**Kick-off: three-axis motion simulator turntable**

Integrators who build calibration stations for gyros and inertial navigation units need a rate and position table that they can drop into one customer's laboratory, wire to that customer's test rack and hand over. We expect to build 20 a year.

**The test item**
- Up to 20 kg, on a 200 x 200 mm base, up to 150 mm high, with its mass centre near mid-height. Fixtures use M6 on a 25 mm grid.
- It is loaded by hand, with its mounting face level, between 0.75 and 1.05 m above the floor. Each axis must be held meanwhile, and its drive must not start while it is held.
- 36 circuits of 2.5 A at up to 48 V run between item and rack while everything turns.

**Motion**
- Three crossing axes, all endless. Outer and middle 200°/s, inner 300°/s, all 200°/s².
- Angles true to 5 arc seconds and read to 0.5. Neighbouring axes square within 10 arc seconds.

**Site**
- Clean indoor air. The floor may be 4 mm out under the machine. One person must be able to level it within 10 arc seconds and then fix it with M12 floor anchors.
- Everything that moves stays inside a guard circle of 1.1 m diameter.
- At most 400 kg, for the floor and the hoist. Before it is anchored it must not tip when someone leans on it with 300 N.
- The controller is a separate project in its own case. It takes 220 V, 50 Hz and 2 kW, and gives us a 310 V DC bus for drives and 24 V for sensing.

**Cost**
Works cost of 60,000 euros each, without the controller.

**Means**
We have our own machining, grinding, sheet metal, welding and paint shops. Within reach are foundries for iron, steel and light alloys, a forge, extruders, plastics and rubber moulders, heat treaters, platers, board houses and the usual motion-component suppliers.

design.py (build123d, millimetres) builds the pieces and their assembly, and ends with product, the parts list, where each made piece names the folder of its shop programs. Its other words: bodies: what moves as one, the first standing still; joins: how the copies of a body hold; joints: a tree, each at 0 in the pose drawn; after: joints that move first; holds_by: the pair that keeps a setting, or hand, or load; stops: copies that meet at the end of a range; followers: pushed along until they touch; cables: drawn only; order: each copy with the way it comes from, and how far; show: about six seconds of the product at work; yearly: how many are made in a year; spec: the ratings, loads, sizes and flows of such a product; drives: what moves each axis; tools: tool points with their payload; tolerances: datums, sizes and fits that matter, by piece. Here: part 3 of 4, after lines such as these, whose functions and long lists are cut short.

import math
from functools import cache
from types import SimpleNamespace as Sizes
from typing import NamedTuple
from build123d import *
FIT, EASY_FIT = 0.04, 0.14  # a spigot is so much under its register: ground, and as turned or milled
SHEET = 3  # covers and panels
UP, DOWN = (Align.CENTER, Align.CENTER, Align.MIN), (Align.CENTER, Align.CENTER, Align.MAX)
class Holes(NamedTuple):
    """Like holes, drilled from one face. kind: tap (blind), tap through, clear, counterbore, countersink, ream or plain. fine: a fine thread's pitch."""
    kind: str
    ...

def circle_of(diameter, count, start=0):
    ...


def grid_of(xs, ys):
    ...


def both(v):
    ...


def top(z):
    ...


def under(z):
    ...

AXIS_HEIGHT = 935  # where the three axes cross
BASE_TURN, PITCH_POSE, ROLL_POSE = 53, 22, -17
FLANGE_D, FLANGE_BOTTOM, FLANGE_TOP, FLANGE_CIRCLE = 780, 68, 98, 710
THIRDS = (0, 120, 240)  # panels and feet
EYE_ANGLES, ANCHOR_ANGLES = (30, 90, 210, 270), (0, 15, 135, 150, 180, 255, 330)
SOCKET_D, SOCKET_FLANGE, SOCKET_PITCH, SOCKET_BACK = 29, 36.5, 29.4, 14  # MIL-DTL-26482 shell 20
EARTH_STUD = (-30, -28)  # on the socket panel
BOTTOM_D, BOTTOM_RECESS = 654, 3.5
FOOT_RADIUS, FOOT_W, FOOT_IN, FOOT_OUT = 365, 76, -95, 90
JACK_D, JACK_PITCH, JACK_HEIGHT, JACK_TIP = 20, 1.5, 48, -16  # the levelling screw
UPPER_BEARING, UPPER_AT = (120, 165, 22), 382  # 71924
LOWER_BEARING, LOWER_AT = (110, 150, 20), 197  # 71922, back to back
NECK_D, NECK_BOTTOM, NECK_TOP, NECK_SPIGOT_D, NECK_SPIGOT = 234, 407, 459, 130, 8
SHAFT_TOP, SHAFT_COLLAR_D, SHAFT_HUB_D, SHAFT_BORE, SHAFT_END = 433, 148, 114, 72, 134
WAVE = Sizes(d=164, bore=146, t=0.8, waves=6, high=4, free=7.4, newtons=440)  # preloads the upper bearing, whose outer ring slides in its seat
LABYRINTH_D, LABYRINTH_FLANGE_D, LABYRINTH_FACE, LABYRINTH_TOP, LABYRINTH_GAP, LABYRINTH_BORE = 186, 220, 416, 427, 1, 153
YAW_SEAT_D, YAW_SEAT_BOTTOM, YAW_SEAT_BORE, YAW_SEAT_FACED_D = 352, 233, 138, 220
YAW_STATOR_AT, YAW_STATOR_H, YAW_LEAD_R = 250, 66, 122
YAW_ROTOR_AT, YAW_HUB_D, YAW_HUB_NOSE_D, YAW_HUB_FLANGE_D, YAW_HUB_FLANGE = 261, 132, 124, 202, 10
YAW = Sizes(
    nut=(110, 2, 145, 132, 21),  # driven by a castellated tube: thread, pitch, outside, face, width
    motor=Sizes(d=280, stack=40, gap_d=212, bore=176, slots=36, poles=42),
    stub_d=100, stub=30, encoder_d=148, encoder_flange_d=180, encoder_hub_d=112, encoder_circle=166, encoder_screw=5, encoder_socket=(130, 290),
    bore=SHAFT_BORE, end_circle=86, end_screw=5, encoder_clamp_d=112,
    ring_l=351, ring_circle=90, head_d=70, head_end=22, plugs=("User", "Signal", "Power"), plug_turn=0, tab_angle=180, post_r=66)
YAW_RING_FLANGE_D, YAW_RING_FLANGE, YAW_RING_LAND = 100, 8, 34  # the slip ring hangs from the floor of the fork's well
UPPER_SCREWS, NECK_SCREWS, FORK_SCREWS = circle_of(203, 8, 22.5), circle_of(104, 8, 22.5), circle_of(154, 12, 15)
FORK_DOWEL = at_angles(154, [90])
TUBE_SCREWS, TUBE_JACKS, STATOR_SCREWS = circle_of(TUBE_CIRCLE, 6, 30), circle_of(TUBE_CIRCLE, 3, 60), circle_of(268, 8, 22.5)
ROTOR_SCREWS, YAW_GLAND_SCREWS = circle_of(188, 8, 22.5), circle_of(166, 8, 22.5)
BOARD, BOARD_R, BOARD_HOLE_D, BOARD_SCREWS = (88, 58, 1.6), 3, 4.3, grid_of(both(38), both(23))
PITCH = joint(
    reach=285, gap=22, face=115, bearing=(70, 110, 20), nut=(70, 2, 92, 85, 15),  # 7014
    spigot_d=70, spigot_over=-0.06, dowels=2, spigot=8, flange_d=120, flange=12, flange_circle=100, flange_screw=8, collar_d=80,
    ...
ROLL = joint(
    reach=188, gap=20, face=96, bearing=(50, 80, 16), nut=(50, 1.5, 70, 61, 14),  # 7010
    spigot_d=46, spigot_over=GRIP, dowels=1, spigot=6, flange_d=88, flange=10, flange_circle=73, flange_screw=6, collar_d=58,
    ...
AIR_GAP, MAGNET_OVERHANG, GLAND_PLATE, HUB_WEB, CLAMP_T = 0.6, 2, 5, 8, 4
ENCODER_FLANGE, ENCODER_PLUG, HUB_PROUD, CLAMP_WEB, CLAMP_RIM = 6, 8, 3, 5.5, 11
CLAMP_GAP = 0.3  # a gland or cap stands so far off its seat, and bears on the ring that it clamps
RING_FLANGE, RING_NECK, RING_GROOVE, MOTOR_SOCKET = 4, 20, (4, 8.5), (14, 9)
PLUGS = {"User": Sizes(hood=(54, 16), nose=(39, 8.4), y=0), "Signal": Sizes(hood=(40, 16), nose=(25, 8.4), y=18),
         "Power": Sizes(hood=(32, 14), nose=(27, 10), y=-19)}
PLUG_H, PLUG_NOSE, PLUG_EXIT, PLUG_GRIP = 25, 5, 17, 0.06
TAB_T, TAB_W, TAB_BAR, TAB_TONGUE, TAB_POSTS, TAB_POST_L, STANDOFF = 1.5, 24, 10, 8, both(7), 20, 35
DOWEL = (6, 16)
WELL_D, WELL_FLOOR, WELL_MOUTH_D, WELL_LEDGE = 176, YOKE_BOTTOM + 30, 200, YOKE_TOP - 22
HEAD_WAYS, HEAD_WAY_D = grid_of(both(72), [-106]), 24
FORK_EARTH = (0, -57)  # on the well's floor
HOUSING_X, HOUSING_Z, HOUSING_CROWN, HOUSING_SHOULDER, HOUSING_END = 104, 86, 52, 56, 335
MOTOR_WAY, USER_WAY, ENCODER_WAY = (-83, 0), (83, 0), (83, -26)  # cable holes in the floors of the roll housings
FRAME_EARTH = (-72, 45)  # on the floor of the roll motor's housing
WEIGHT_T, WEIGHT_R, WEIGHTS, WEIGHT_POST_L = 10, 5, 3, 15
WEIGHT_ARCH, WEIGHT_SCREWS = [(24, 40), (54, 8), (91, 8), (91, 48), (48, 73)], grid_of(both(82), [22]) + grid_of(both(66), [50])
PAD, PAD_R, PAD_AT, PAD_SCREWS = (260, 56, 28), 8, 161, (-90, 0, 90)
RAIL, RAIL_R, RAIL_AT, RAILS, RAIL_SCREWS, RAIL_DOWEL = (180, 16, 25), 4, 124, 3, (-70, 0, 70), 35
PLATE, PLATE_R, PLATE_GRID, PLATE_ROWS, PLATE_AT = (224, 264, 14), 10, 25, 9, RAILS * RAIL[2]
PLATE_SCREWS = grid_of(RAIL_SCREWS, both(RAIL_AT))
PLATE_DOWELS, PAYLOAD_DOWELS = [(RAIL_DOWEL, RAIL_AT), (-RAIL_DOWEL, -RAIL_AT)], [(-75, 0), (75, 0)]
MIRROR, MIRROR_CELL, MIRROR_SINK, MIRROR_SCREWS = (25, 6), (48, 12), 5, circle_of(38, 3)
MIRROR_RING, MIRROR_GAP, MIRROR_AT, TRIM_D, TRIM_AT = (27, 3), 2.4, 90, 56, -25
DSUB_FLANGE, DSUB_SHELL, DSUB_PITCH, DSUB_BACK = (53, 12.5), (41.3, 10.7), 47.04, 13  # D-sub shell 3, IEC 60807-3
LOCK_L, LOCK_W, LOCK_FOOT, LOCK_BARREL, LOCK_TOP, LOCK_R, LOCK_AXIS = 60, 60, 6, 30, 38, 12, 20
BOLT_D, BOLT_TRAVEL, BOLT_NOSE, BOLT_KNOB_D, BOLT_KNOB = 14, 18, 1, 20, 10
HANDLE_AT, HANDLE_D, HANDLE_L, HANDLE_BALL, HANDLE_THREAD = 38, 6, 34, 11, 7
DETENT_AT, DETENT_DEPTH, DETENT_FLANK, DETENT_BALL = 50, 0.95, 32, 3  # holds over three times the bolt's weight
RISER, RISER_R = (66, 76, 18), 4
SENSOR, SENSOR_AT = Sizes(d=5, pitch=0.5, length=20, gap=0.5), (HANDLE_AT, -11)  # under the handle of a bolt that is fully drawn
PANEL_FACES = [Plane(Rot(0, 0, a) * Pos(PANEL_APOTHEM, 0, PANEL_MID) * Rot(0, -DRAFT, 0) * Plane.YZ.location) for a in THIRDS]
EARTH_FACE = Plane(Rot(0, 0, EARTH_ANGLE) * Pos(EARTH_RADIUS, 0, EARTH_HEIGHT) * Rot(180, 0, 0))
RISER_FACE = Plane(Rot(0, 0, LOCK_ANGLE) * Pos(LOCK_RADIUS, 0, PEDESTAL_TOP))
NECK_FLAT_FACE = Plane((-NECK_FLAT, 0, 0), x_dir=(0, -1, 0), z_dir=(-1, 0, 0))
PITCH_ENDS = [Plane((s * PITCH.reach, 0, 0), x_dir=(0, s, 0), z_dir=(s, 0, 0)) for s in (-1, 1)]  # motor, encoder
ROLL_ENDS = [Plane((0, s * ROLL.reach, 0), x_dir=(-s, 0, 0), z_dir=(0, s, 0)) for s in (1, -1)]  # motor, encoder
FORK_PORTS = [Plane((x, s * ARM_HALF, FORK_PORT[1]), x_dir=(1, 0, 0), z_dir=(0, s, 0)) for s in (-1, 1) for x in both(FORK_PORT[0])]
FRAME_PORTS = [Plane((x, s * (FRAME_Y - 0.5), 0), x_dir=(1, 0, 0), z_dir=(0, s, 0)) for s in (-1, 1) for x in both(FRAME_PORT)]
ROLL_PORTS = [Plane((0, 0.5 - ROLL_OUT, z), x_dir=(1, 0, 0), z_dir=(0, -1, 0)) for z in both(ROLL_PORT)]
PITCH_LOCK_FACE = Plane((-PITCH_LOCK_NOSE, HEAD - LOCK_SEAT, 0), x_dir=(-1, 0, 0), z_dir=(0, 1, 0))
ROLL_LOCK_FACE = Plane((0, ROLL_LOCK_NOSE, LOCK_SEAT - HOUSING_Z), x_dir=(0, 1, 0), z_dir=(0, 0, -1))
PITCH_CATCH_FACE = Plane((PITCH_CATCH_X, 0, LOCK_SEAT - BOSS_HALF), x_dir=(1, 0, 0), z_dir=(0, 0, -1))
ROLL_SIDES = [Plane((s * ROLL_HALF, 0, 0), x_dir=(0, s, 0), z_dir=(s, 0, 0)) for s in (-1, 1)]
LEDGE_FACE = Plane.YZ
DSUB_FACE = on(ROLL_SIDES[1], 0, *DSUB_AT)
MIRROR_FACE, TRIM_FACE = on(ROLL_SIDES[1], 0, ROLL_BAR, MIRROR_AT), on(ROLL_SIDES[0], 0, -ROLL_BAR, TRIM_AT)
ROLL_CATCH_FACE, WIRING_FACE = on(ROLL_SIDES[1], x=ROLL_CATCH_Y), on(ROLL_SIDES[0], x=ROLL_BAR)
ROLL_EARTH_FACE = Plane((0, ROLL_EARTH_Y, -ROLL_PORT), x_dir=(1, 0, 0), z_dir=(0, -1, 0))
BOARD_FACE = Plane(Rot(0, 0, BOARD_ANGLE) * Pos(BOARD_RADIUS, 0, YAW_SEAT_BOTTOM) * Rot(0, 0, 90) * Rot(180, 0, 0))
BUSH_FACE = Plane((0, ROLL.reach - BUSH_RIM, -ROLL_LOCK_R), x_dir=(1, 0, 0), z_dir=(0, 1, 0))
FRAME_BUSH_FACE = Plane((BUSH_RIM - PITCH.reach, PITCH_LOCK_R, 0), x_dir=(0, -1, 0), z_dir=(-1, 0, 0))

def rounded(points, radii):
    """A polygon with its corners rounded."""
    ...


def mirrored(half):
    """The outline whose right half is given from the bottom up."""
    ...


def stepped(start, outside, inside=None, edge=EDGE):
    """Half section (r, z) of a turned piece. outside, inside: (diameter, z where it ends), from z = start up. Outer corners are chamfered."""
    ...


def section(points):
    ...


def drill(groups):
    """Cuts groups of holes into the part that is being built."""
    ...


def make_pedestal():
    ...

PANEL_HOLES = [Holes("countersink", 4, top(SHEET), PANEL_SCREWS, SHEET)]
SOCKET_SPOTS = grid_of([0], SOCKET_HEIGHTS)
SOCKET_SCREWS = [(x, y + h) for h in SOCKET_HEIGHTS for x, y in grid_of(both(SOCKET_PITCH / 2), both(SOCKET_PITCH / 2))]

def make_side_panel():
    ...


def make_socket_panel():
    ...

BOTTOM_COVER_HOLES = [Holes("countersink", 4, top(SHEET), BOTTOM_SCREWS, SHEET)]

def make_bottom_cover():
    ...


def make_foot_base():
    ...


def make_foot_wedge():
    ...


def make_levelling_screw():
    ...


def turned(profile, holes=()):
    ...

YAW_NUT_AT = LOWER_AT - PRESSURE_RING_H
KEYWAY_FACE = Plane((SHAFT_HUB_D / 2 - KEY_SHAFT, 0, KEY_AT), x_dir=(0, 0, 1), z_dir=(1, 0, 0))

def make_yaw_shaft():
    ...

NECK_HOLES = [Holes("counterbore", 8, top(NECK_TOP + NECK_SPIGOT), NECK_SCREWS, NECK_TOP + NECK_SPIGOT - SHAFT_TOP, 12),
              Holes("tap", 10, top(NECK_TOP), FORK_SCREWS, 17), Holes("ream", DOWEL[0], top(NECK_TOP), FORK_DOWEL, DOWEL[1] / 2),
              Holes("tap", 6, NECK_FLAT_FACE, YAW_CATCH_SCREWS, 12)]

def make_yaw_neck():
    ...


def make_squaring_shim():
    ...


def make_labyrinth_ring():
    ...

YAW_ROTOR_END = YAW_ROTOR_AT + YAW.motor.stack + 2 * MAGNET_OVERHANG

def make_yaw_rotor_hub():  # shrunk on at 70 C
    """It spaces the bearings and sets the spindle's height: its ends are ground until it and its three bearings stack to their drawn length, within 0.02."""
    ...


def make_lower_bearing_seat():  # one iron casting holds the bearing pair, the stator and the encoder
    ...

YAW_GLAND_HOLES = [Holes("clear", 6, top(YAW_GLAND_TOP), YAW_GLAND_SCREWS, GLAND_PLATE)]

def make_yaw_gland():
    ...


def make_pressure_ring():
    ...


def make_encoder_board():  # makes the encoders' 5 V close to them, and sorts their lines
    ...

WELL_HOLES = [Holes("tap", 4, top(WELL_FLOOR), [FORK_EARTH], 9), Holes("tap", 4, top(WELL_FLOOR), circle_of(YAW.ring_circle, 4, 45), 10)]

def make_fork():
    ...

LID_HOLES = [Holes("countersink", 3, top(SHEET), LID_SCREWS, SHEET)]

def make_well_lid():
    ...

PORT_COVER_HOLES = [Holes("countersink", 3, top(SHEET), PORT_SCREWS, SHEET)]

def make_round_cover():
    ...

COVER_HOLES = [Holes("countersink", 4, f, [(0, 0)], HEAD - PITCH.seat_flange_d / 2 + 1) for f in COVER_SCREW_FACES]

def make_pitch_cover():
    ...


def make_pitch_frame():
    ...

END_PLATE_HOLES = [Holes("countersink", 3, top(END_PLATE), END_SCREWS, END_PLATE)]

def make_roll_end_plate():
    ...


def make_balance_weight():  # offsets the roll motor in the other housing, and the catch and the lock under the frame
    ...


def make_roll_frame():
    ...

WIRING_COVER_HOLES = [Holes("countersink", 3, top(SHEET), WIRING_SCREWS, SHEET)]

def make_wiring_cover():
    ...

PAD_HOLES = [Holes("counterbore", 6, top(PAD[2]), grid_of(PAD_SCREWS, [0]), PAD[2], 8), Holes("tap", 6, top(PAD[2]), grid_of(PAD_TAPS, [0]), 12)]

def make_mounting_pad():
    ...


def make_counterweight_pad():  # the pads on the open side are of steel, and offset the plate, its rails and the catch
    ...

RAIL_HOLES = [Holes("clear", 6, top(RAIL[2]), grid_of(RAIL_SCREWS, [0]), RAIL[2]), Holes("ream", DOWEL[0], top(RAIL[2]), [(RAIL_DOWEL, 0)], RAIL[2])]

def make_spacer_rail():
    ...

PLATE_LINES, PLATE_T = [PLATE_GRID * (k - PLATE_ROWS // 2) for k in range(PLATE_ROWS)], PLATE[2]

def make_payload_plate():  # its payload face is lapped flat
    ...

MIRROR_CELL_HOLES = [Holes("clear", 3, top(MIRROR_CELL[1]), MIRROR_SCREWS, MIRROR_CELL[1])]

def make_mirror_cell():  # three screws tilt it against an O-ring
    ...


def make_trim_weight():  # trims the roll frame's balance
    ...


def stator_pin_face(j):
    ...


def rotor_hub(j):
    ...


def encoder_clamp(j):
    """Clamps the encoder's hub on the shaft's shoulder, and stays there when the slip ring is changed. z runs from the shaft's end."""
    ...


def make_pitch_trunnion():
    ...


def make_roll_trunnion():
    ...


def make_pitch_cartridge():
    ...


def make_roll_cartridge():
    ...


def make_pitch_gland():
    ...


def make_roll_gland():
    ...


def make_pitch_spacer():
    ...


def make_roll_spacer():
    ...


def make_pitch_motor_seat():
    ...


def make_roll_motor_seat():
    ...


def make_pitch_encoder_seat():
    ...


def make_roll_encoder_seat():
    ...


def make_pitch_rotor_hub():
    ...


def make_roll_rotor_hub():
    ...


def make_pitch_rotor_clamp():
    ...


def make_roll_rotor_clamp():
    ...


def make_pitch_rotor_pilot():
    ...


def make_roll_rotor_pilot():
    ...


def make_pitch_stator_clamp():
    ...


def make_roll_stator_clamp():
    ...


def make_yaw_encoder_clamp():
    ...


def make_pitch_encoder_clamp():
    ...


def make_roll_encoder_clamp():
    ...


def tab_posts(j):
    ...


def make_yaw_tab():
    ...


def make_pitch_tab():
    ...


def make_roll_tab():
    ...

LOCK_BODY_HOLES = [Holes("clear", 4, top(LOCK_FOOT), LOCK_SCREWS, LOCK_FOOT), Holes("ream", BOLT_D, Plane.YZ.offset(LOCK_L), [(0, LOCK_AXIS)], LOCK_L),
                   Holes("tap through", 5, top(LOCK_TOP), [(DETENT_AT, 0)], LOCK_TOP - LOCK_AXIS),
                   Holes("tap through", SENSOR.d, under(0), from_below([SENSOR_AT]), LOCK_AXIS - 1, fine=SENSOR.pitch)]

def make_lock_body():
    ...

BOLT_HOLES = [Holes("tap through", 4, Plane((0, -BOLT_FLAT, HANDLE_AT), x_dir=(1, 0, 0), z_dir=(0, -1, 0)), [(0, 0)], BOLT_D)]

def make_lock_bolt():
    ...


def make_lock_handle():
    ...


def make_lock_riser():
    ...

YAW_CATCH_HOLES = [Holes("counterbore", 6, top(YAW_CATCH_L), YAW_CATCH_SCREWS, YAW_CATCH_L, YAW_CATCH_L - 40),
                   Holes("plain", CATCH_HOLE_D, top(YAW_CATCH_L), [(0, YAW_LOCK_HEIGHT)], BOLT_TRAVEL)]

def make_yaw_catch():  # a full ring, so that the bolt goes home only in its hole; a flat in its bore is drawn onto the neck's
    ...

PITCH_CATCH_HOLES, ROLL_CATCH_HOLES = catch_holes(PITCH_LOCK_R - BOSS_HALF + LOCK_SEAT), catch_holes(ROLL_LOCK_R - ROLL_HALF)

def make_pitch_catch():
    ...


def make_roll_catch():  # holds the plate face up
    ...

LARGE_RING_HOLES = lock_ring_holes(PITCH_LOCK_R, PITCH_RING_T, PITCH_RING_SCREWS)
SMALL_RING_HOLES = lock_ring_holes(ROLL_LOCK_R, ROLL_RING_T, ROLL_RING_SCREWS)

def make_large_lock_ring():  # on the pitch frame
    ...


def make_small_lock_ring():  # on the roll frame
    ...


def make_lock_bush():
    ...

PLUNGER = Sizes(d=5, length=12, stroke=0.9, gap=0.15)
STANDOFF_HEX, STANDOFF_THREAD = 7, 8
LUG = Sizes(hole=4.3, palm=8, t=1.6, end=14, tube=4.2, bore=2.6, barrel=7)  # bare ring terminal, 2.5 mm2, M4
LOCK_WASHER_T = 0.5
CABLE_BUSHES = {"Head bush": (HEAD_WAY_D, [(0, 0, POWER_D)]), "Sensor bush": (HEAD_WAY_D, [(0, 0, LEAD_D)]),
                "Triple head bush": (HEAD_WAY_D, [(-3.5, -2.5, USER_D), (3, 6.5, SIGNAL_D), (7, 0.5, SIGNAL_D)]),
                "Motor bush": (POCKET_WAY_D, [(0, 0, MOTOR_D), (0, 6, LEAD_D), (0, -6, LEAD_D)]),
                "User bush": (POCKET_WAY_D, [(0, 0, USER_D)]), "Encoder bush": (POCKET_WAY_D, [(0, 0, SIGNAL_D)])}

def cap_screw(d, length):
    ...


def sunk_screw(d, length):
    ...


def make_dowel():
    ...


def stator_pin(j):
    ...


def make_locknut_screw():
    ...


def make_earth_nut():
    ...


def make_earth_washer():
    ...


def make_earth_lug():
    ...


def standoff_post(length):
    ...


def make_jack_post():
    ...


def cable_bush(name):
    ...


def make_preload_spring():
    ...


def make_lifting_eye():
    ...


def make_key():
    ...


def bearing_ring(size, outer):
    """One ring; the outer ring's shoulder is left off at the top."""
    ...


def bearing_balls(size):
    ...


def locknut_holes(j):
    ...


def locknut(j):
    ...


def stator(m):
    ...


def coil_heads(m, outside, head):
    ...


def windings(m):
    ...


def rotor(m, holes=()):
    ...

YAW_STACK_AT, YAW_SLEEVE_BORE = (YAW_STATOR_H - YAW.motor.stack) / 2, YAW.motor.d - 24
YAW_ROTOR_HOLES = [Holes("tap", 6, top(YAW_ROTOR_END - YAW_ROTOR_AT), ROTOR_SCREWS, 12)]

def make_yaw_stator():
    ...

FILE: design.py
def make_yaw_windings():
    with BuildPart() as coils:
        add(coil_heads(YAW.motor, YAW_SLEEVE_BORE / 2 - 1, YAW_STACK_AT - 2))
        with Locations((YAW_LEAD_R, 0, -1)):  # keyed socket, through the lower bearing seat
            Cylinder(4.9, YAW_STATOR_AT + YAW_STACK_AT - 1 - YAW_SEAT_BOTTOM, align=DOWN)
    return coils.part


def plug_spot(j):
    circle, angle = j.encoder_socket
    return circle_of(circle, 1, angle)[0]


def encoder_holes(j):
    return [Holes("clear", j.encoder_screw, top(0), circle_of(j.encoder_circle, 4, 45), ENCODER_FLANGE),
            Holes("tap", 4, Plane(Rot(0, 0, j.tab_angle)), tab_posts(j), STANDOFF_THREAD + 1)]


def encoder_case(j):
    with BuildPart() as case:
        revolve(section(stepped(1 - j.stub, [(j.encoder_d, -ENCODER_FLANGE), (j.encoder_flange_d, 0)], [(j.encoder_hub_d + 0.2, 0)])), Axis.Z)
        with Locations(plug_spot(j)):  # keyed socket
            Cylinder(5, ENCODER_PLUG, align=UP)
        drill(encoder_holes(j))
    return case.part


def encoder_hub(j):
    return turned(stepped(-j.stub, [(j.encoder_hub_d, HUB_PROUD)], [(j.stub_d, HUB_PROUD)]))


def plug_nose(name, over=0):
    """Keyed by its taper."""
    length, width = (size + over for size in PLUGS[name].nose)
    return Pos(0, PLUGS[name].y) * rounded(mirrored([(length / 2 - 1.5, -width / 2), (length / 2, width / 2)]), [2] * 4)


def ring_plug(name):
    with BuildPart() as plug:
        with BuildSketch():
            with Locations((0, PLUGS[name].y)):
                RectangleRounded(*PLUGS[name].hood, 1.5)
        extrude(amount=PLUG_H)
        extrude(plug_nose(name, PLUG_GRIP), amount=-PLUG_NOSE)
    return plug.part


def ring_sockets(j, face):
    for name in j.plugs:
        extrude(face * plug_nose(name), amount=PLUG_NOSE, dir=-face.z_dir, mode=Mode.SUBTRACT)


def ring_holes(j):
    return [Holes("clear", 4, top(CLAMP_RIM + RING_FLANGE), circle_of(j.ring_circle, 4, 45), RING_FLANGE)]


def slip_ring_capsule(j):
    """Flying leads leave its inner end."""
    inner, outer = CLAMP_RIM - j.ring_l, CLAMP_RIM + RING_FLANGE
    return turned(stepped(inner, [(j.bore - 2, -6), (j.bore - 0.1, CLAMP_RIM), (j.encoder_clamp_d, outer)],
                          [(0, inner + 5), (j.bore / 2 + 4, outer - RING_NECK), (j.bore / 2, outer)], 0.3), ring_holes(j))


YAW_RING_AT = AXIS_HEIGHT + WELL_FLOOR
YAW_RING_TOP = top(YAW_RING_AT + YAW_RING_FLANGE)
YAW_RING_HOLES = [Holes("clear", 4, YAW_RING_TOP, WELL_HOLES[1].spots, YAW_RING_FLANGE)]


def make_yaw_slip_ring_capsule():
    low = YAW_RING_AT - YAW.ring_l
    outside = [(YAW.bore - 2, YAW_RING_AT - YAW_RING_LAND), (YAW.bore - 0.1, YAW_RING_AT), (YAW_RING_FLANGE_D, YAW_RING_AT + YAW_RING_FLANGE)]
    with BuildPart() as capsule:
        revolve(section(stepped(low, outside, [(YAW.bore / 2, low + RING_NECK), (YAW.bore / 2 + 4, YAW_RING_AT - 5), (0, outside[-1][1])])), Axis.Z)
        ring_sockets(YAW, YAW_RING_TOP)
        drill(YAW_RING_HOLES)
    return capsule.part


def ring_face(j):
    return Plane(Pos(0, 0, j.head_end) * Rot(0, 0, j.plug_turn))


def slip_ring_spindle(j):
    mouth = SHAFT_END - YAW_RING_AT + j.ring_l if j is YAW else CLAMP_RIM + RING_FLANGE
    steps = [(j.bore / 2 + 3.9, mouth - RING_NECK - 0.05), (j.bore / 2 - 0.1, mouth + 0.05), (j.head_d, j.head_end)]
    with BuildPart() as spindle:
        revolve(section(stepped(mouth + 6 - j.ring_l, steps)), Axis.Z)
        with Locations((j.head_d / 2, 0, mouth)):
            Box(2 * RING_GROOVE[0], RING_GROOVE[1], j.head_end - mouth, align=UP, mode=Mode.SUBTRACT)
        ring_sockets(j, ring_face(j))
    return spindle.part


@cache
def panel_socket():
    with BuildPart() as socket:
        revolve(section(stepped(-SOCKET_BACK, [(SOCKET_D, SHEET), (SOCKET_D + 2, 20)])), Axis.Z)
        with BuildSketch():
            RectangleRounded(SOCKET_FLANGE, SOCKET_FLANGE, 3)
        extrude(amount=SHEET)
        with Locations(top(20)):
            Cylinder(SOCKET_D / 2 - 2, 12, align=DOWN, mode=Mode.SUBTRACT)
            with Locations((0, SOCKET_D / 2 - 2)):  # key
                Box(2.5, 3, 12, align=DOWN)
        drill([Holes("clear", 3, top(SHEET), grid_of(both(SOCKET_PITCH / 2), both(SOCKET_PITCH / 2)), SHEET)])
    return socket.part


def make_payload_socket():
    with BuildPart() as socket:
        Box(DSUB_FLANGE[1], DSUB_FLANGE[0], 1, align=UP)
        with BuildSketch():
            RectangleRounded(DSUB_SHELL[1], DSUB_SHELL[0], 3)
        extrude(amount=-DSUB_BACK)
        extrude(top(1) * rounded([(-4, -19), (4, -17.5), (4, 17.5), (-4, 19)], [2.5] * 4), amount=6)
        drill([Holes("clear", 3, top(1), grid_of([0], both(DSUB_PITCH / 2)), 1)])
    return socket.part


def make_alignment_mirror():
    return turned(stepped(0, [MIRROR], edge=0.3))


def make_mirror_ring():
    with BuildPart() as ring:
        Torus(sum(MIRROR_RING) / 2, MIRROR_RING[1] / 2)
    return ring.part


def make_lock_sensor():
    return turned(stepped(-SENSOR.length, [(SENSOR.d, 0)], edge=0.3))


def make_plunger_body():
    r = DETENT_BALL / 2
    with BuildPart() as body:
        revolve(section(stepped(-PLUNGER.length, [(PLUNGER.d, 0)], edge=0.4)), Axis.Z)
        Cylinder(r + 0.03, 0.6 * PLUNGER.length, align=DOWN, mode=Mode.SUBTRACT)
        with Locations(top(-PLUNGER.length)):
            Box(PLUNGER.d, 0.8, 0.9, align=UP, mode=Mode.SUBTRACT)
    return body.part


def make_plunger_ball():
    with BuildPart() as ball:
        Sphere(DETENT_BALL / 2)
    return ball.part


# ================================================================ where everything stands
BASE = Rot(0, 0, BASE_TURN)
FORK = Pos(0, 0, AXIS_HEIGHT)
FRAME = FORK * Rot(PITCH_POSE, 0, 0)
CRADLE = FRAME * Rot(0, ROLL_POSE, 0)
STILL, FLIP = Location(), Rot(180, 0, 0)


def lift(places, z):
    return [at * Pos(0, 0, z) for at in places]


def faces_of(place, faces, z=0):
    return [place * f.location * Pos(0, 0, z) for f in faces]


def heads(places, holes, grip=None):
    """Where screws' heads bear: in clearance holes, or grip above tapped ones."""
    return [at * holes.face.location * Pos(x, y, -holes.head if grip is None else grip) for at in places for x, y in holes.spots]


def spots_on(places, spots, z):
    return [at * Pos(x, y, z) for at in places for x, y in spots]


def pair_at(places, z, width):
    """Two angular contact bearings back to back, from z up."""
    return [at * Pos(0, 0, z + width) * turn for at in places for turn in (FLIP, STILL)]


def sensing_end(name, j, fixed, turning):
    """Encoder, its clamp, slip ring and tab, from the shaft's end outward."""
    spindle = [fixed * Rot(0, 0, j.tab_angle)]
    capsule, holes = ([STILL], YAW_RING_HOLES) if j is YAW else ([turning], ring_holes(j))
    return {f"{name} encoder case": [fixed], f"{name} encoder hub": [turning], f"{name} encoder screw": heads([fixed], encoder_holes(j)[0]),
            f"{name} encoder clamp": [turning], f"{name} encoder clamp screw": heads([turning], encoder_clamp(j)[1][0]),
            f"{name} slip ring capsule": capsule, f"{name} slip ring spindle": spindle, f"{name} slip ring screw": heads(capsule, holes[0]),
            f"{name} tab post": spots_on(spindle, tab_posts(j), 0), f"{name} tab": lift(spindle, TAB_POST_L),
            f"{name} tab screw": spots_on(spindle, tab_posts(j), TAB_POST_L + TAB_T)}


def joint_places(name, j, ends, outer, inner):
    """Both sides of a trunnion joint between the frame outer and the frame inner that it carries; the motor side first."""
    fixed, turning = faces_of(outer, ends), faces_of(inner, ends)
    rotor_at = j.stack_at - MAGNET_OVERHANG
    rotor_end = j.stack_end + MAGNET_OVERHANG
    glands = fixed[:1] + lift(fixed[1:], CLAMP_GAP)
    return {f"{name} trunnion": turning, f"{name} trunnion screw": spots_on(turning, j.trunnion_screws, j.flange),
            f"{name} trunnion dowel": spots_on(turning, j.dowel, -DOWEL[1] / 2 - 1),
            f"{name} cartridge": fixed, f"{name} cartridge screw": spots_on(fixed, j.cartridge_screws, j.mouth),
            f"{name} bearing outer ring": pair_at(fixed, j.pair, j.bearing[2]), f"{name} bearing balls": pair_at(fixed, j.pair, j.bearing[2]),
            f"{name} bearing inner ring": pair_at(turning, j.pair, j.bearing[2]),
            f"{name} spacer": lift(fixed[1:], j.pair - j.spacer) + lift(fixed[1:], j.pair_end), f"{name} locknut": lift(turning, j.pair_end),
            f"{name} locknut screw": heads(lift(turning, j.pair_end), locknut_holes(j)),
            f"{name} gland": glands, f"{name} gland screw": spots_on(glands, j.gland_screws, j.mouth + GLAND_PLATE),
            f"{name} motor seat": fixed[:1], f"{name} encoder seat": fixed[1:], f"{name} seat screw": spots_on(fixed, j.seat_screws, j.seat_top),
            f"{name} stator": lift(fixed[:1], j.stack_at), f"{name} windings": lift(fixed[:1], j.stack_at), f"{name} rotor": lift(turning[:1], rotor_at),
            f"{name} stator pin": faces_of(fixed[0], [stator_pin_face(j)], CLAMP_GAP - j.stator_pin), f"{name} stator clamp": lift(fixed[:1], j.stack_end),
            f"{name} stator screw": spots_on(fixed[:1], j.stator_screws, j.stack_end + CLAMP_T),
            f"{name} rotor hub": turning[:1], f"{name} rotor pilot": turning[:1], f"{name} hub screw": heads(turning[:1], rotor_hub(j)[1][0]),
            f"{name} rotor clamp": lift(turning[:1], rotor_end), f"{name} clamp screw": spots_on(turning[:1], j.clamp_screws, rotor_end + CLAMP_T),
            **sensing_end(name, j, fixed[1] * Pos(0, 0, j.end), turning[1] * Pos(0, 0, j.end))}


FEET = [BASE * Rot(0, 0, a) * Pos(FOOT_RADIUS, 0, 0) for a in THIRDS]
PANELS = faces_of(BASE, PANEL_FACES, -SHEET)
BOTTOM = faces_of(BASE, [under(FLANGE_BOTTOM + BOTTOM_RECESS)])
END_PLATES = faces_of(FRAME, ROLL_ENDS, HOUSING_END - ROLL.reach)
PORTS = faces_of(FORK, FORK_PORTS, -SHEET) + faces_of(FRAME, FRAME_PORTS, -SHEET) + faces_of(CRADLE, ROLL_PORTS, -SHEET)
PADS = spots_on(faces_of(CRADLE, ROLL_SIDES), grid_of([0], both(PAD_AT)), 0)
LOCKS = faces_of(BASE, [RISER_FACE], RISER[2]) + faces_of(FORK, [PITCH_LOCK_FACE]) + faces_of(FRAME, [ROLL_LOCK_FACE])
BOLTS = [at * Pos(0, 0, LOCK_AXIS) * Rot(0, 90, 0) for at in LOCKS]
BOLT_TOP = LOCK_AXIS + (BOLT_D - FIT) / 2
BALL_HEIGHT = BOLT_TOP - DETENT_DEPTH + DETENT_BALL / 2 / math.cos(math.radians(DETENT_FLANK))
BALL_OUT = round(BOLT_TOP + PLUNGER.gap + DETENT_BALL / 2 - BALL_HEIGHT, 2)  # in a notch, beyond the plunger's nose
BOARD_SEAT, MIRROR_SEAT, TRIM_SEAT = faces_of(BASE, [BOARD_FACE]), faces_of(CRADLE, [MIRROR_FACE], MIRROR_GAP), faces_of(CRADLE, [TRIM_FACE])
LID = [FORK * Pos(0, 0, WELL_LEDGE)]
SOCKETS = spots_on(PANELS[:1], SOCKET_SPOTS, SHEET)
HEAD_FACES, POCKET_FLOORS = faces_of(FORK, PITCH_ENDS, PITCH.face), faces_of(FRAME, ROLL_ENDS, ROLL.face)
EARTH_POST = POCKET_FLOORS[0] * Pos(*FRAME_EARTH)
EARTH_WIRE = (MOTOR_WAY[0], CABLE_BUSHES["Motor bush"][1][1][1])
# Earth points on the panel, pedestal, fork, pitch frame and roll frame, and the ways that their lugs point. Each is masked from the paint, and has a serrated
# washer on the bare metal and another under the screw's head.
EARTH_POINTS = [(PANELS[0] * Pos(*EARTH_STUD) * FLIP, (90, 270)), (BASE * EARTH_FACE.location, (240, 190)), (FORK * Pos(*FORK_EARTH, WELL_FLOOR), (0,)),
                (EARTH_POST, (math.degrees(math.atan2(EARTH_WIRE[1] - FRAME_EARTH[1], EARTH_WIRE[0] - FRAME_EARTH[0])),)),
                (CRADLE * ROLL_EARTH_FACE.location, (90,))]
LUG_SEATS = [(at * Pos(0, 0, LOCK_WASHER_T + STANDOFF * (at is EARTH_POST)), turns) for at, turns in EARTH_POINTS]
LUGS = [seat * Pos(0, 0, k * LUG.t) * Rot(0, 0, turn) for seat, turns in LUG_SEATS for k, turn in enumerate(turns)]
EARTH_WASHERS = [washer for (at, _), (seat, turns) in zip(EARTH_POINTS, LUG_SEATS) for washer in (at, seat * Pos(0, 0, len(turns) * LUG.t))]
EARTH_HEADS = lift(EARTH_WASHERS[1::2], LOCK_WASHER_T)
LEDGES, WIRING = faces_of(CRADLE, [LEDGE_FACE]), faces_of(CRADLE, [WIRING_FACE], -SHEET)
STACKS = [LEDGES[0] * Rot(0, 0, turn) * Pos(0, RAIL_AT, k * RAIL[2]) for k in range(RAILS) for turn in (0, 180)]
CATCHES = [NECK_FLAT_FACE.location, FRAME * PITCH_CATCH_FACE.location, CRADLE * ROLL_CATCH_FACE.location]
AT = {
    "Pedestal": [BASE], "Foot base": FEET, "Foot wedge": FEET, "Levelling screw": [at * Pos(0, 0, JACK_HEIGHT) * Rot(0, 90, 0) for at in FEET],
    "Lifting eye": [BASE * Rot(0, 0, a) * Pos(FLANGE_CIRCLE / 2, 0, FLANGE_TOP) * Rot(0, 0, turn) for a, turn in zip(EYE_ANGLES, (0, 30, 35, 0))],
    "Socket panel": PANELS[:1], "Side panel": PANELS[1:], "Panel screw": heads(PANELS, PANEL_HOLES[0]),
    "Power socket": SOCKETS[:1], "Feedback socket": SOCKETS[1:2], "User socket": SOCKETS[2:], "Socket screw": spots_on(PANELS[:1], SOCKET_SCREWS, 2 * SHEET),

    "Earth standoff": lift([EARTH_POST], LOCK_WASHER_T), "Earth lug": LUGS, "Earth washer": EARTH_WASHERS + spots_on(PANELS[:1], [EARTH_STUD], SHEET),
    "Earth screw": EARTH_HEADS[1:], "Earth stud": EARTH_HEADS[:1], "Earth nut": spots_on(PANELS[:1], [EARTH_STUD], SHEET + LOCK_WASHER_T),
    "Bottom cover": BOTTOM, "Bottom screw": heads(BOTTOM, BOTTOM_COVER_HOLES[0]),
    "Preload spring": lift([BASE], UPPER_AT - WAVE.high), "Labyrinth ring": [BASE],
    "Labyrinth screw": spots_on([BASE], UPPER_SCREWS, LABYRINTH_FACE),
    "Upper bearing outer ring": lift([BASE], UPPER_AT), "Upper bearing balls": lift([BASE], UPPER_AT), "Upper bearing inner ring": lift([STILL], UPPER_AT),
    "Yaw shaft": [STILL], "Yaw key": [KEYWAY_FACE.location], "Yaw rotor hub": [STILL], "Yaw rotor": lift([STILL], YAW_ROTOR_AT),
    "Yaw rotor screw": spots_on([STILL], ROTOR_SCREWS, YAW_ROTOR_END + YAW_HUB_FLANGE),
    "Lower bearing seat": [BASE], "Yaw seat screw": spots_on([BASE * under(YAW_SEAT_BOTTOM).location], TUBE_SCREWS, 0),
    "Yaw stator": lift([BASE], YAW_STATOR_AT), "Yaw windings": lift([BASE], YAW_STATOR_AT + YAW_STACK_AT),
    "Yaw stator screw": spots_on([BASE * under(YAW_SEAT_BOTTOM).location], STATOR_SCREWS, 0),
    "Lower bearing outer ring": pair_at([BASE], LOWER_AT, LOWER_BEARING[2]), "Lower bearing balls": pair_at([BASE], LOWER_AT, LOWER_BEARING[2]),
    "Lower bearing inner ring": pair_at([STILL], LOWER_AT, LOWER_BEARING[2]),
    "Yaw gland": [BASE], "Yaw gland screw": heads([BASE], YAW_GLAND_HOLES[0]),
    "Pressure ring": lift([STILL], YAW_NUT_AT), "Yaw locknut": [under(YAW_NUT_AT).location],
    "Yaw locknut screw": heads([under(YAW_NUT_AT).location], locknut_holes(YAW)),
    **sensing_end("Yaw", YAW, BASE * under(SHAFT_END).location, under(SHAFT_END).location),
    "Board standoff": spots_on(BOARD_SEAT, BOARD_SCREWS, 0), "Encoder board": lift(BOARD_SEAT, STANDOFF),
    "Board screw": spots_on(BOARD_SEAT, BOARD_SCREWS, STANDOFF + BOARD[2]),
    "Yaw neck": [STILL], "Neck screw": heads([STILL], NECK_HOLES[0]), "Fork dowel": spots_on([STILL], FORK_DOWEL, NECK_TOP - DOWEL[1] / 2),
    "Squaring shim": lift([STILL], NECK_TOP), "Fork": [FORK], "Fork screw": spots_on([FORK], FORK_SCREWS, WELL_FLOOR),
    "Well lid": LID, "Lid screw": heads(LID, LID_HOLES[0]),
    "Pitch cover": HEAD_FACES, "Cover screw": [at for h in COVER_HOLES for at in heads(HEAD_FACES, h)],
    **joint_places("Pitch", PITCH, PITCH_ENDS, FORK, FRAME),
    "Head bush": [HEAD_FACES[0] * Pos(*HEAD_WAYS[1]), HEAD_FACES[1] * Pos(*HEAD_WAYS[0])], "Triple head bush": [HEAD_FACES[1] * Pos(*HEAD_WAYS[1])],
    "Sensor bush": [HEAD_FACES[0] * Pos(*HEAD_WAYS[0])], "Motor bush": [POCKET_FLOORS[0] * Pos(*MOTOR_WAY)],
    "User bush": [POCKET_FLOORS[1] * Pos(*USER_WAY)], "Encoder bush": [POCKET_FLOORS[1] * Pos(*ENCODER_WAY)],
    "Pitch frame": [FRAME], "Roll end plate": END_PLATES, "End plate screw": heads(END_PLATES, END_PLATE_HOLES[0]),
    "Weight standoff": spots_on(POCKET_FLOORS[1:], WEIGHT_SCREWS, 0),
    "Balance weight": [POCKET_FLOORS[1] * Pos(0, 0, WEIGHT_POST_L + k * WEIGHT_T) for k in range(WEIGHTS)],
    "Weight screw": spots_on(POCKET_FLOORS[1:], WEIGHT_SCREWS, WEIGHT_POST_L + WEIGHTS * WEIGHT_T),
    **joint_places("Roll", ROLL, ROLL_ENDS, FRAME, CRADLE),
    "Roll frame": [CRADLE], "Counterweight pad": PADS[:2], "Mounting pad": PADS[2:], "Pad screw": heads(PADS, PAD_HOLES[0]),
    "Wiring cover": WIRING, "Wiring cover screw": heads(WIRING, WIRING_COVER_HOLES[0]),
    "Spacer rail": STACKS, "Payload plate": [LEDGES[0] * under(PLATE_AT + PLATE_T).location], "Plate screw": spots_on(LEDGES, PLATE_SCREWS, PLATE_AT + PLATE_T),
    "Plate dowel": spots_on(LEDGES, PLATE_DOWELS, -DOWEL[1] / 2 - 1), "Rail dowel": spots_on(STACKS, RAIL_HOLES[1].spots, RAIL[2] - DOWEL[1] / 2 - 1),
    "Payload socket": faces_of(CRADLE, [DSUB_FACE]), "Jack post": spots_on(faces_of(CRADLE, [DSUB_FACE]), grid_of([0], both(DSUB_PITCH / 2)), 1),
    "Mirror ring": lift(MIRROR_SEAT, -MIRROR_GAP / 2), "Mirror cell": MIRROR_SEAT, "Alignment mirror": lift(MIRROR_SEAT, MIRROR_CELL[1] - MIRROR_SINK),
    "Mirror screw": heads(MIRROR_SEAT, MIRROR_CELL_HOLES[0]),
    "Trim weight": TRIM_SEAT + lift(TRIM_SEAT, WEIGHT_T), "Trim screw": lift(TRIM_SEAT, 2 * WEIGHT_T),
    "Round cover": PORTS, "Round cover screw": heads(PORTS, PORT_COVER_HOLES[0]),
    "Lock riser": faces_of(BASE, [RISER_FACE]), "Lock body": LOCKS, "Lock bolt": BOLTS, "Lock handle": [at * BOLT_HOLES[0].face.location for at in BOLTS],
    "Detent body": [at * Pos(DETENT_AT, 0, BOLT_TOP + PLUNGER.gap) * FLIP for at in LOCKS],
    "Detent ball": [at * Pos(DETENT_AT, 0, BALL_HEIGHT) for at in LOCKS],
    "Riser screw": heads(LOCKS[:1], LOCK_BODY_HOLES[0]), "Lock screw": heads(LOCKS[1:], LOCK_BODY_HOLES[0]),
    "Lock sensor": spots_on(LOCKS, [SENSOR_AT], LOCK_AXIS - HANDLE_D / 2 - SENSOR.gap),
    "Yaw catch": CATCHES[:1], "Pitch catch": CATCHES[1:2], "Roll catch": CATCHES[2:], "Lock bush": faces_of(CRADLE, [BUSH_FACE]) + faces_of(FRAME, [FRAME_BUSH_FACE]),
    "Catch screw": heads(CATCHES[:1], YAW_CATCH_HOLES[0]) + heads(CATCHES[1:], PITCH_CATCH_HOLES[0]),
    "Large lock ring": faces_of(FRAME, PITCH_ENDS[:1]), "Small lock ring": faces_of(CRADLE, ROLL_ENDS[:1]),
    "Lock ring screw": heads(faces_of(FRAME, PITCH_ENDS[:1]), LARGE_RING_HOLES[0]) + heads(faces_of(CRADLE, ROLL_ENDS[:1]), SMALL_RING_HOLES[0]),
}
RING_FACES = {"yaw": AT["Yaw slip ring spindle"][0] * ring_face(YAW).location, "well": YAW_RING_TOP.location,
              "pitch": AT["Pitch slip ring spindle"][0] * ring_face(PITCH).location, "roll": AT["Roll slip ring spindle"][0] * ring_face(ROLL).location}
AT |= {f"{name} plug": [at for ring, at in RING_FACES.items() if ring != "roll" or name in ROLL.plugs] for name in PLUGS}
CAP_SCREWS = {
    "Socket screw": (3, 6), "Earth stud": (4, 20), "Earth screw": (4, 10), "Labyrinth screw": (6, 25), "Yaw rotor screw": (6, 20), "Yaw seat screw": (10, 30),
    "Yaw stator screw": (6, 25), "Yaw gland screw": (6, 16),
    "Yaw encoder screw": (5, 12), "Yaw encoder clamp screw": (5, 12), "Yaw slip ring screw": (4, 16), "Yaw tab screw": (4, 8),
    "Neck screw": (8, 35), "Fork screw": (10, 45),
    "Pitch trunnion screw": (8, 25), "Pitch cartridge screw": (6, 25), "Pitch gland screw": (5, 12), "Pitch seat screw": (6, 25), "Pitch hub screw": (5, 16),
    "Pitch clamp screw": (4, 12), "Pitch stator screw": (4, 12),
    "Pitch encoder screw": (4, 12), "Pitch encoder clamp screw": (5, 12), "Pitch slip ring screw": (4, 10), "Pitch tab screw": (4, 8),
    "Roll trunnion screw": (6, 20), "Roll cartridge screw": (5, 20), "Roll gland screw": (4, 12), "Roll seat screw": (4, 16), "Roll hub screw": (4, 16),
    "Roll clamp screw": (4, 12), "Roll stator screw": (3, 10),
    "Roll encoder screw": (4, 12), "Roll encoder clamp screw": (4, 12), "Roll slip ring screw": (4, 10), "Roll tab screw": (4, 8),
    "Board screw": (4, 8), "Mirror screw": (3, 20), "Trim screw": (6, 30), "Weight screw": (4, 35), "Pad screw": (6, 30), "Plate screw": (6, 100),
    "Riser screw": (4, 35), "Lock screw": (4, 12), "Catch screw": (6, 50)}
SUNK_SCREWS = {"Panel screw": (4, 8), "Bottom screw": (4, 10), "Lid screw": (3, 10), "Cover screw": (4, 16), "End plate screw": (3, 10),
               "Round cover screw": (3, 8), "Wiring cover screw": (3, 8), "Lock ring screw": (4, 10)}


def placed(name, piece):
    return [at * piece for at in AT[name]]


def screws(name):
    return placed(name, cap_screw(*CAP_SCREWS[name]) if name in CAP_SCREWS else sunk_screw(*SUNK_SCREWS[name]))


if __name__ == "__main__":
    assembly = Compound(children=[
        *placed("Pedestal", make_pedestal()),  # Pedestal
        *placed("Foot base", make_foot_base()),  # Foot base
        *placed("Foot wedge", make_foot_wedge()),  # Foot wedge
        *placed("Levelling screw", make_levelling_screw()),  # Levelling screw
        *placed("Lifting eye", make_lifting_eye()),  # Lifting eye
        *placed("Socket panel", make_socket_panel()),  # Socket panel
        *placed("Side panel", make_side_panel()),  # Side panel
        *screws("Panel screw"),  # Panel screw
        *placed("Power socket", panel_socket()),  # Power socket
        *placed("Feedback socket", panel_socket()),  # Feedback socket
        *placed("User socket", panel_socket()),  # User socket
        *screws("Socket screw"),  # Socket screw
        *placed("Earth standoff", standoff_post(STANDOFF)),  # Earth standoff
        *placed("Earth lug", make_earth_lug()),  # Earth lug
        *placed("Earth washer", make_earth_washer()),  # Earth washer
        *screws("Earth screw"),  # Earth screw
        *screws("Earth stud"),  # Earth stud
        *placed("Earth nut", make_earth_nut()),  # Earth nut
        *placed("Bottom cover", make_bottom_cover()),  # Bottom cover
        *screws("Bottom screw"),  # Bottom screw
        *placed("Preload spring", make_preload_spring()),  # Preload spring
        *placed("Labyrinth ring", make_labyrinth_ring()),  # Labyrinth ring
        *screws("Labyrinth screw"),  # Labyrinth screw
        *placed("Upper bearing outer ring", bearing_ring(UPPER_BEARING, True)),  # Upper bearing outer ring
        *placed("Upper bearing balls", bearing_balls(UPPER_BEARING)),  # Upper bearing balls
        *placed("Upper bearing inner ring", bearing_ring(UPPER_BEARING, False)),  # Upper bearing inner ring
        *placed("Yaw shaft", make_yaw_shaft()),  # Yaw shaft
        *placed("Yaw key", make_key()),  # Yaw key
        *placed("Yaw rotor hub", make_yaw_rotor_hub()),  # Yaw rotor hub
        *placed("Yaw rotor", rotor(YAW.motor, YAW_ROTOR_HOLES)),  # Yaw rotor
        *screws("Yaw rotor screw"),  # Yaw rotor screw
        *placed("Lower bearing seat", make_lower_bearing_seat()),  # Lower bearing seat
        *screws("Yaw seat screw"),  # Yaw seat screw
        *placed("Yaw stator", make_yaw_stator()),  # Yaw stator
        *placed("Yaw windings", make_yaw_windings()),  # Yaw windings
        *screws("Yaw stator screw"),  # Yaw stator screw
        *placed("Lower bearing outer ring", bearing_ring(LOWER_BEARING, True)),  # Lower bearing outer ring
        *placed("Lower bearing balls", bearing_balls(LOWER_BEARING)),  # Lower bearing balls
        *placed("Lower bearing inner ring", bearing_ring(LOWER_BEARING, False)),  # Lower bearing inner ring
        *placed("Yaw gland", make_yaw_gland()),  # Yaw gland
        *screws("Yaw gland screw"),  # Yaw gland screw
        *placed("Pressure ring", make_pressure_ring()),  # Pressure ring
        *placed("Yaw locknut", locknut(YAW)),  # Yaw locknut
        *placed("Yaw locknut screw", make_locknut_screw()),  # Yaw locknut screw
        *placed("Yaw encoder case", encoder_case(YAW)),  # Yaw encoder case
        *placed("Yaw encoder hub", encoder_hub(YAW)),  # Yaw encoder hub
        *screws("Yaw encoder screw"),  # Yaw encoder screw
        *placed("Yaw encoder clamp", make_yaw_encoder_clamp()),  # Yaw encoder clamp
        *screws("Yaw encoder clamp screw"),  # Yaw encoder clamp screw
        *placed("Yaw slip ring capsule", make_yaw_slip_ring_capsule()),  # Yaw slip ring capsule
        *placed("Yaw slip ring spindle", slip_ring_spindle(YAW)),  # Yaw slip ring spindle
        *screws("Yaw slip ring screw"),  # Yaw slip ring screw
        *placed("Yaw tab post", standoff_post(TAB_POST_L)),  # Yaw tab post
        *placed("Yaw tab", make_yaw_tab()),  # Yaw tab
        *screws("Yaw tab screw"),  # Yaw tab screw
        *placed("Board standoff", standoff_post(STANDOFF)),  # Board standoff
        *placed("Encoder board", make_encoder_board()),  # Encoder board
        *screws("Board screw"),  # Board screw
        *placed("Yaw neck", make_yaw_neck()),  # Yaw neck
        *screws("Neck screw"),  # Neck screw
        *placed("Fork dowel", make_dowel()),  # Fork dowel
        *placed("Squaring shim", make_squaring_shim()),  # Squaring shim
        *placed("Fork", make_fork()),  # Fork
        *screws("Fork screw"),  # Fork screw
        *placed("Well lid", make_well_lid()),  # Well lid
        *screws("Lid screw"),  # Lid screw
        *placed("Pitch cover", make_pitch_cover()),  # Pitch cover
        *screws("Cover screw"),  # Cover screw
        *placed("Pitch trunnion", make_pitch_trunnion()),  # Pitch trunnion
        *screws("Pitch trunnion screw"),  # Pitch trunnion screw
        *placed("Pitch trunnion dowel", make_dowel()),  # Pitch trunnion dowel
        *placed("Pitch cartridge", make_pitch_cartridge()),  # Pitch cartridge
        *screws("Pitch cartridge screw"),  # Pitch cartridge screw
        *placed("Pitch bearing outer ring", bearing_ring(PITCH.bearing, True)),  # Pitch bearing outer ring
        *placed("Pitch bearing balls", bearing_balls(PITCH.bearing)),  # Pitch bearing balls
        *placed("Pitch bearing inner ring", bearing_ring(PITCH.bearing, False)),  # Pitch bearing inner ring
        *placed("Pitch spacer", make_pitch_spacer()),  # Pitch spacer
        *placed("Pitch locknut", locknut(PITCH)),  # Pitch locknut
        *placed("Pitch locknut screw", make_locknut_screw()),  # Pitch locknut screw
        *placed("Pitch gland", make_pitch_gland()),  # Pitch gland
        *screws("Pitch gland screw"),  # Pitch gland screw
        *placed("Pitch motor seat", make_pitch_motor_seat()),  # Pitch motor seat
        *placed("Pitch encoder seat", make_pitch_encoder_seat()),  # Pitch encoder seat
        *screws("Pitch seat screw"),  # Pitch seat screw
        *placed("Pitch stator", stator(PITCH.motor)),  # Pitch stator
        *placed("Pitch windings", windings(PITCH.motor)),  # Pitch windings
        *placed("Pitch stator pin", stator_pin(PITCH)),  # Pitch stator pin
        *placed("Pitch stator clamp", make_pitch_stator_clamp()),  # Pitch stator clamp
        *screws("Pitch stator screw"),  # Pitch stator screw
        *placed("Pitch rotor", rotor(PITCH.motor)),  # Pitch rotor
        *placed("Pitch rotor hub", make_pitch_rotor_hub()),  # Pitch rotor hub
        *placed("Pitch rotor pilot", make_pitch_rotor_pilot()),  # Pitch rotor pilot
        *screws("Pitch hub screw"),  # Pitch hub screw
        *placed("Pitch rotor clamp", make_pitch_rotor_clamp()),  # Pitch rotor clamp
        *screws("Pitch clamp screw"),  # Pitch clamp screw
        *placed("Pitch encoder case", encoder_case(PITCH)),  # Pitch encoder case
        *placed("Pitch encoder hub", encoder_hub(PITCH)),  # Pitch encoder hub
        *screws("Pitch encoder screw"),  # Pitch encoder screw
        *placed("Pitch encoder clamp", make_pitch_encoder_clamp()),  # Pitch encoder clamp
        *screws("Pitch encoder clamp screw"),  # Pitch encoder clamp screw
        *placed("Pitch slip ring capsule", slip_ring_capsule(PITCH)),  # Pitch slip ring capsule
        *placed("Pitch slip ring spindle", slip_ring_spindle(PITCH)),  # Pitch slip ring spindle
        *screws("Pitch slip ring screw"),  # Pitch slip ring screw
        *placed("Pitch tab post", standoff_post(TAB_POST_L)),  # Pitch tab post
        *placed("Pitch tab", make_pitch_tab()),  # Pitch tab
        *screws("Pitch tab screw"),  # Pitch tab screw
        *placed("Head bush", cable_bush("Head bush")),  # Head bush
        *placed("Triple head bush", cable_bush("Triple head bush")),  # Triple head bush
        *placed("Sensor bush", cable_bush("Sensor bush")),  # Sensor bush
        *placed("User bush", cable_bush("User bush")),  # User bush
        *placed("Motor bush", cable_bush("Motor bush")),  # Motor bush
        *placed("Encoder bush", cable_bush("Encoder bush")),  # Encoder bush
        *placed("Pitch frame", make_pitch_frame()),  # Pitch frame
        *placed("Roll end plate", make_roll_end_plate()),  # Roll end plate
        *screws("End plate screw"),  # End plate screw
        *placed("Weight standoff", standoff_post(WEIGHT_POST_L)),  # Weight standoff
        *placed("Balance weight", make_balance_weight()),  # Balance weight
        *screws("Weight screw"),  # Weight screw
        *placed("Roll trunnion", make_roll_trunnion()),  # Roll trunnion
        *screws("Roll trunnion screw"),  # Roll trunnion screw
        *placed("Roll trunnion dowel", make_dowel()),  # Roll trunnion dowel
        *placed("Roll cartridge", make_roll_cartridge()),  # Roll cartridge
        *screws("Roll cartridge screw"),  # Roll cartridge screw
        *placed("Roll bearing outer ring", bearing_ring(ROLL.bearing, True)),  # Roll bearing outer ring
        *placed("Roll bearing balls", bearing_balls(ROLL.bearing)),  # Roll bearing balls
        *placed("Roll bearing inner ring", bearing_ring(ROLL.bearing, False)),  # Roll bearing inner ring
        *placed("Roll spacer", make_roll_spacer()),  # Roll spacer
        *placed("Roll locknut", locknut(ROLL)),  # Roll locknut
        *placed("Roll locknut screw", make_locknut_screw()),  # Roll locknut screw
        *placed("Roll gland", make_roll_gland()),  # Roll gland
        *screws("Roll gland screw"),  # Roll gland screw
        *placed("Roll motor seat", make_roll_motor_seat()),  # Roll motor seat
        *placed("Roll encoder seat", make_roll_encoder_seat()),  # Roll encoder seat
        *screws("Roll seat screw"),  # Roll seat screw
        *placed("Roll stator", stator(ROLL.motor)),  # Roll stator
        *placed("Roll windings", windings(ROLL.motor)),  # Roll windings
        *placed("Roll stator pin", stator_pin(ROLL)),  # Roll stator pin
        *placed("Roll stator clamp", make_roll_stator_clamp()),  # Roll stator clamp
        *screws("Roll stator screw"),  # Roll stator screw
        *placed("Roll rotor", rotor(ROLL.motor)),  # Roll rotor
        *placed("Roll rotor hub", make_roll_rotor_hub()),  # Roll rotor hub
        *placed("Roll rotor pilot", make_roll_rotor_pilot()),  # Roll rotor pilot
        *screws("Roll hub screw"),  # Roll hub screw
        *placed("Roll rotor clamp", make_roll_rotor_clamp()),  # Roll rotor clamp
        *screws("Roll clamp screw"),  # Roll clamp screw
        *placed("Roll encoder case", encoder_case(ROLL)),  # Roll encoder case
        *placed("Roll encoder hub", encoder_hub(ROLL)),  # Roll encoder hub
        *screws("Roll encoder screw"),  # Roll encoder screw
        *placed("Roll encoder clamp", make_roll_encoder_clamp()),  # Roll encoder clamp
        *screws("Roll encoder clamp screw"),  # Roll encoder clamp screw
        *placed("Roll slip ring capsule", slip_ring_capsule(ROLL)),  # Roll slip ring capsule
        *placed("Roll slip ring spindle", slip_ring_spindle(ROLL)),  # Roll slip ring spindle
        *screws("Roll slip ring screw"),  # Roll slip ring screw
        *placed("Roll tab post", standoff_post(TAB_POST_L)),  # Roll tab post
        *placed("Roll tab", make_roll_tab()),  # Roll tab
        *screws("Roll tab screw"),  # Roll tab screw
        *placed("User plug", ring_plug("User")),  # User plug
        *placed("Signal plug", ring_plug("Signal")),  # Signal plug
        *placed("Power plug", ring_plug("Power")),  # Power plug
        *placed("Roll frame", make_roll_frame()),  # Roll frame
        *placed("Wiring cover", make_wiring_cover()),  # Wiring cover
        *screws("Wiring cover screw"),  # Wiring cover screw
        *placed("Counterweight pad", make_counterweight_pad()),  # Counterweight pad
        *placed("Mounting pad", make_mounting_pad()),  # Mounting pad
        *screws("Pad screw"),  # Pad screw
        *placed("Payload plate", make_payload_plate()),  # Payload plate
        *screws("Plate screw"),  # Plate screw
        *placed("Plate dowel", make_dowel()),  # Plate dowel
        *placed("Spacer rail", make_spacer_rail()),  # Spacer rail
        *placed("Rail dowel", make_dowel()),  # Rail dowel
        *placed("Payload socket", make_payload_socket()),  # Payload socket
        *placed("Jack post", make_jack_post()),  # Jack post
        *placed("Mirror ring", make_mirror_ring()),  # Mirror ring
        *placed("Mirror cell", make_mirror_cell()),  # Mirror cell
        *placed("Alignment mirror", make_alignment_mirror()),  # Alignment mirror
        *screws("Mirror screw"),  # Mirror screw
        *placed("Trim weight", make_trim_weight()),  # Trim weight
        *screws("Trim screw"),  # Trim screw
        *placed("Round cover", make_round_cover()),  # Round cover
        *screws("Round cover screw"),  # Round cover screw
        *placed("Lock riser", make_lock_riser()),  # Lock riser
        *placed("Lock body", make_lock_body()),  # Lock body
        *placed("Lock bolt", make_lock_bolt()),  # Lock bolt
        *placed("Lock handle", make_lock_handle()),  # Lock handle
        *placed("Detent body", make_plunger_body()),  # Detent body
        *placed("Detent ball", make_plunger_ball()),  # Detent ball
        *placed("Lock sensor", make_lock_sensor()),  # Lock sensor
        *screws("Riser screw"),  # Riser screw
        *screws("Lock screw"),  # Lock screw
        *placed("Yaw catch", make_yaw_catch()),  # Yaw catch
        *placed("Pitch catch", make_pitch_catch()),  # Pitch catch
        *placed("Roll catch", make_roll_catch()),  # Roll catch
        *placed("Lock bush", make_lock_bush()),  # Lock bush
        *screws("Catch screw"),  # Catch screw
        *placed("Large lock ring", make_large_lock_ring()),  # Large lock ring
        *placed("Small lock ring", make_small_lock_ring()),  # Small lock ring
        *screws("Lock ring screw"),  # Lock ring screw
    ])


# ================================================================ the product
def copies(*names, part=(0, 1)):
    """The names of all copies of these pieces, or of the k-th of n equal shares of them."""
    k, n = part
    return [f"{name}-{i + 1}" for name in names for i in range(len(AT[name]) * k // n, len(AT[name]) * (k + 1) // n)]


def numbered(name, first, last):
    return [f"{name}-{i}" for i in range(first, last + 1)]


def point(at, x=0, y=0, z=0):
    return [round(v, 3) for v in (at * Pos(x, y, z)).position]


def heading(at, x=0, y=0, z=1):
    return [round(v, 6) for v in ((at * Pos(x, y, z)).position - at.position).normalized()]


def put(names, travel=60, way=(0, 0, 1)):
    """One step: copies that come in along the same axis of the first of them."""
    name, _, number = names[0].rpartition("-")
    return {"put": names, "from": heading(AT[name][int(number) - 1], *way), "travel": travel}


def one_by_one(names, travel=60, way=(0, 0, 1)):
    return [put([n], travel, way) for n in names]


def group(name, steps, at, travel, way=(0, 0, 1)):
    return [{"group": name, "steps": steps}, {"put": [f"@{name}"], "from": heading(at, *way), "travel": travel}]


def bearing(name, number):
    return [f"{name} {part}-{number}" for part in ("outer ring", "balls", "inner ring")]


BACK = (0, 0, -1)


def encoder_steps(name):
    return [put(copies(f"{name} encoder case", f"{name} encoder hub"), 120), put(copies(f"{name} encoder screw")), put(copies(f"{name} encoder clamp")),
            put(copies(f"{name} encoder clamp screw")), *one_by_one(copies(f"{name} tab post"))]


def ring_steps(name):
    return [put(copies(f"{name} slip ring capsule", f"{name} slip ring spindle"), 480), put(copies(f"{name} slip ring screw"), 100), put(copies(f"{name} tab")),
            put(copies(f"{name} tab screw"))]


def plug_steps(ring):
    number = list(RING_FACES).index(ring) + 1
    return one_by_one([f"{name} plug-{number}" for name in PLUGS if number <= len(AT[f"{name} plug"])], 80 if ring == "well" else 35)


def joint_steps(name):
    steps = []
    for k in (0, 1):
        steps += [put(copies(f"{name} trunnion", part=(k, 2)), 200), put(copies(f"{name} trunnion screw", part=(k, 2)), 160)]
    for k in (1, 0):
        side = [put(copies(f"{name} cartridge", part=(k, 2)), 160), put(copies(f"{name} cartridge screw", part=(k, 2)), 120),
                *[put([f"{name} spacer-1"], 140)] * k,
                put(bearing(f"{name} bearing", 2 * k + 1), 140, BACK), put(bearing(f"{name} bearing", 2 * k + 2), 140),
                put(copies(f"{name} locknut", part=(k, 2)), 110), put(copies(f"{name} locknut screw", part=(k, 2)), 110),
                *[put([f"{name} spacer-2"], 110)] * k, put(copies(f"{name} gland", part=(k, 2)), 110),
                put(copies(f"{name} gland screw", part=(k, 2)), 100)]
        steps += side
    at = AT[f"{name} motor seat"][0]
    steps += group(f"{name} stator", [{"put": copies(f"{name} motor seat")}, put(copies(f"{name} stator pin"), 40),
                                      put(copies(f"{name} stator", f"{name} windings"), 90), put(copies(f"{name} stator clamp")),
                                      put(copies(f"{name} stator screw"))], at, 120)
    steps += [put(copies(f"{name} seat screw", part=(0, 2)), 80)]
    steps += group(f"{name} rotor", [{"put": copies(f"{name} rotor hub")}, put(copies(f"{name} rotor pilot"), 60, BACK), put(copies(f"{name} rotor"), 80),
                                     put(copies(f"{name} rotor clamp")), put(copies(f"{name} clamp screw"))], at, 150)
    steps += [put(copies(f"{name} hub screw"), 80), put(copies(f"{name} encoder seat"), 100), put(copies(f"{name} seat screw", part=(1, 2)), 80)]
    return steps + encoder_steps(name) + ring_steps(name) + plug_steps(name.lower())


def lid_steps(lid, screw, numbers):
    count = len(AT[lid])
    return [step for k in numbers for step in (put(copies(lid, part=(k, count)), 40), put(copies(screw, part=(k, count)), 40))]


def lock_steps(k, screw_names):
    steps = [{"put": [f"Lock body-{k}"]}, put([f"Lock bolt-{k}"], 100), put([f"Lock handle-{k}"], 30), put([f"Detent body-{k}", f"Detent ball-{k}"], 30, BACK),
             put([f"Lock sensor-{k}"], 30, BACK)]
    return [*group(f"lock {k}", steps, LOCKS[k - 1], 60), put(screw_names, 50)]


def earth_point(k):
    """The copies of an earth point, from the metal up."""
    first = sum(len(turns) for _, turns in EARTH_POINTS[:k])
    at, turns = EARTH_POINTS[k]
    return [f"Earth washer-{2 * k + 1}", *copies("Earth standoff") * (at is EARTH_POST), *numbered("Earth lug", first + 1, first + len(turns)),
            f"Earth washer-{2 * k + 2}", f"Earth screw-{k}" if k else "Earth stud-1"]


# Screws on the fork and on both frames, and the locks' handles, detents and sensors, are set with thread lock; the earth screws have serrated washers instead.
# Cables are drawn through the castings with bare crimp contacts, which are then clicked into their plugs. The pitch and roll slip rings' flying leads are
# pulled on through the round covers and the wiring cover as the rings go home. The cartridges are chilled to go in.
# The yaw slip ring is unplugged in the well and through a side panel, and lifts out through the level frames once the payload plate is off.
ORDER = [
    {"put": ["Pedestal-1"]}, put(["Preload spring-1"]),
    *group("shaft", [{"put": ["Yaw shaft-1"]}, put(bearing("Upper bearing", 1), 290, BACK), put(["Yaw key-1"], 20)], STILL, 300),
    put(["Labyrinth ring-1"]), put(copies("Labyrinth screw")),
    *group("yaw rotor", [{"put": ["Yaw rotor hub-1"]}, put(["Yaw rotor-1"], 90, BACK), put(copies("Yaw rotor screw"), 100)], STILL, 330, BACK),
    *group("yaw stator", [{"put": ["Lower bearing seat-1"]}, put(bearing("Lower bearing", 1), 120, BACK), put(bearing("Lower bearing", 2), 120),
                          put(["Yaw gland-1"], 90), put(copies("Yaw gland screw"), 90), put(["Yaw stator-1", "Yaw windings-1"], 90),
                          put(copies("Yaw stator screw"), 130)], STILL, 270, BACK),
    put(copies("Yaw seat screw"), 210),
    put(["Pressure ring-1"], 150, BACK), put(["Yaw locknut-1"], 140), put(copies("Yaw locknut screw"), 140), *encoder_steps("Yaw"),
    put(copies("Board standoff")), put(["Encoder board-1"]), put(copies("Board screw")), *one_by_one(earth_point(1)),
    put(["Yaw neck-1"]), put(copies("Neck screw")), put(["Fork dowel-1"], 30), put(["Yaw catch-1"], 40, (0, 1, 0)), put(numbered("Catch screw", 1, 2), 100),
    put(["Lock riser-1"], 30), *lock_steps(1, copies("Riser screw")),
    put(["Squaring shim-1"]), put(["Fork-1"]), put(copies("Fork screw"), 150), *one_by_one(earth_point(2), 100),
    *ring_steps("Yaw"), *plug_steps("yaw"), *plug_steps("well"),
    *group("socket panel", [{"put": ["Socket panel-1"]}, put(copies("Power socket", "Feedback socket", "User socket"), 30), put(copies("Socket screw"), 30),
                            *one_by_one([*earth_point(0), copies("Earth washer")[-1], "Earth nut-1"], 30)], PANELS[0], 40),
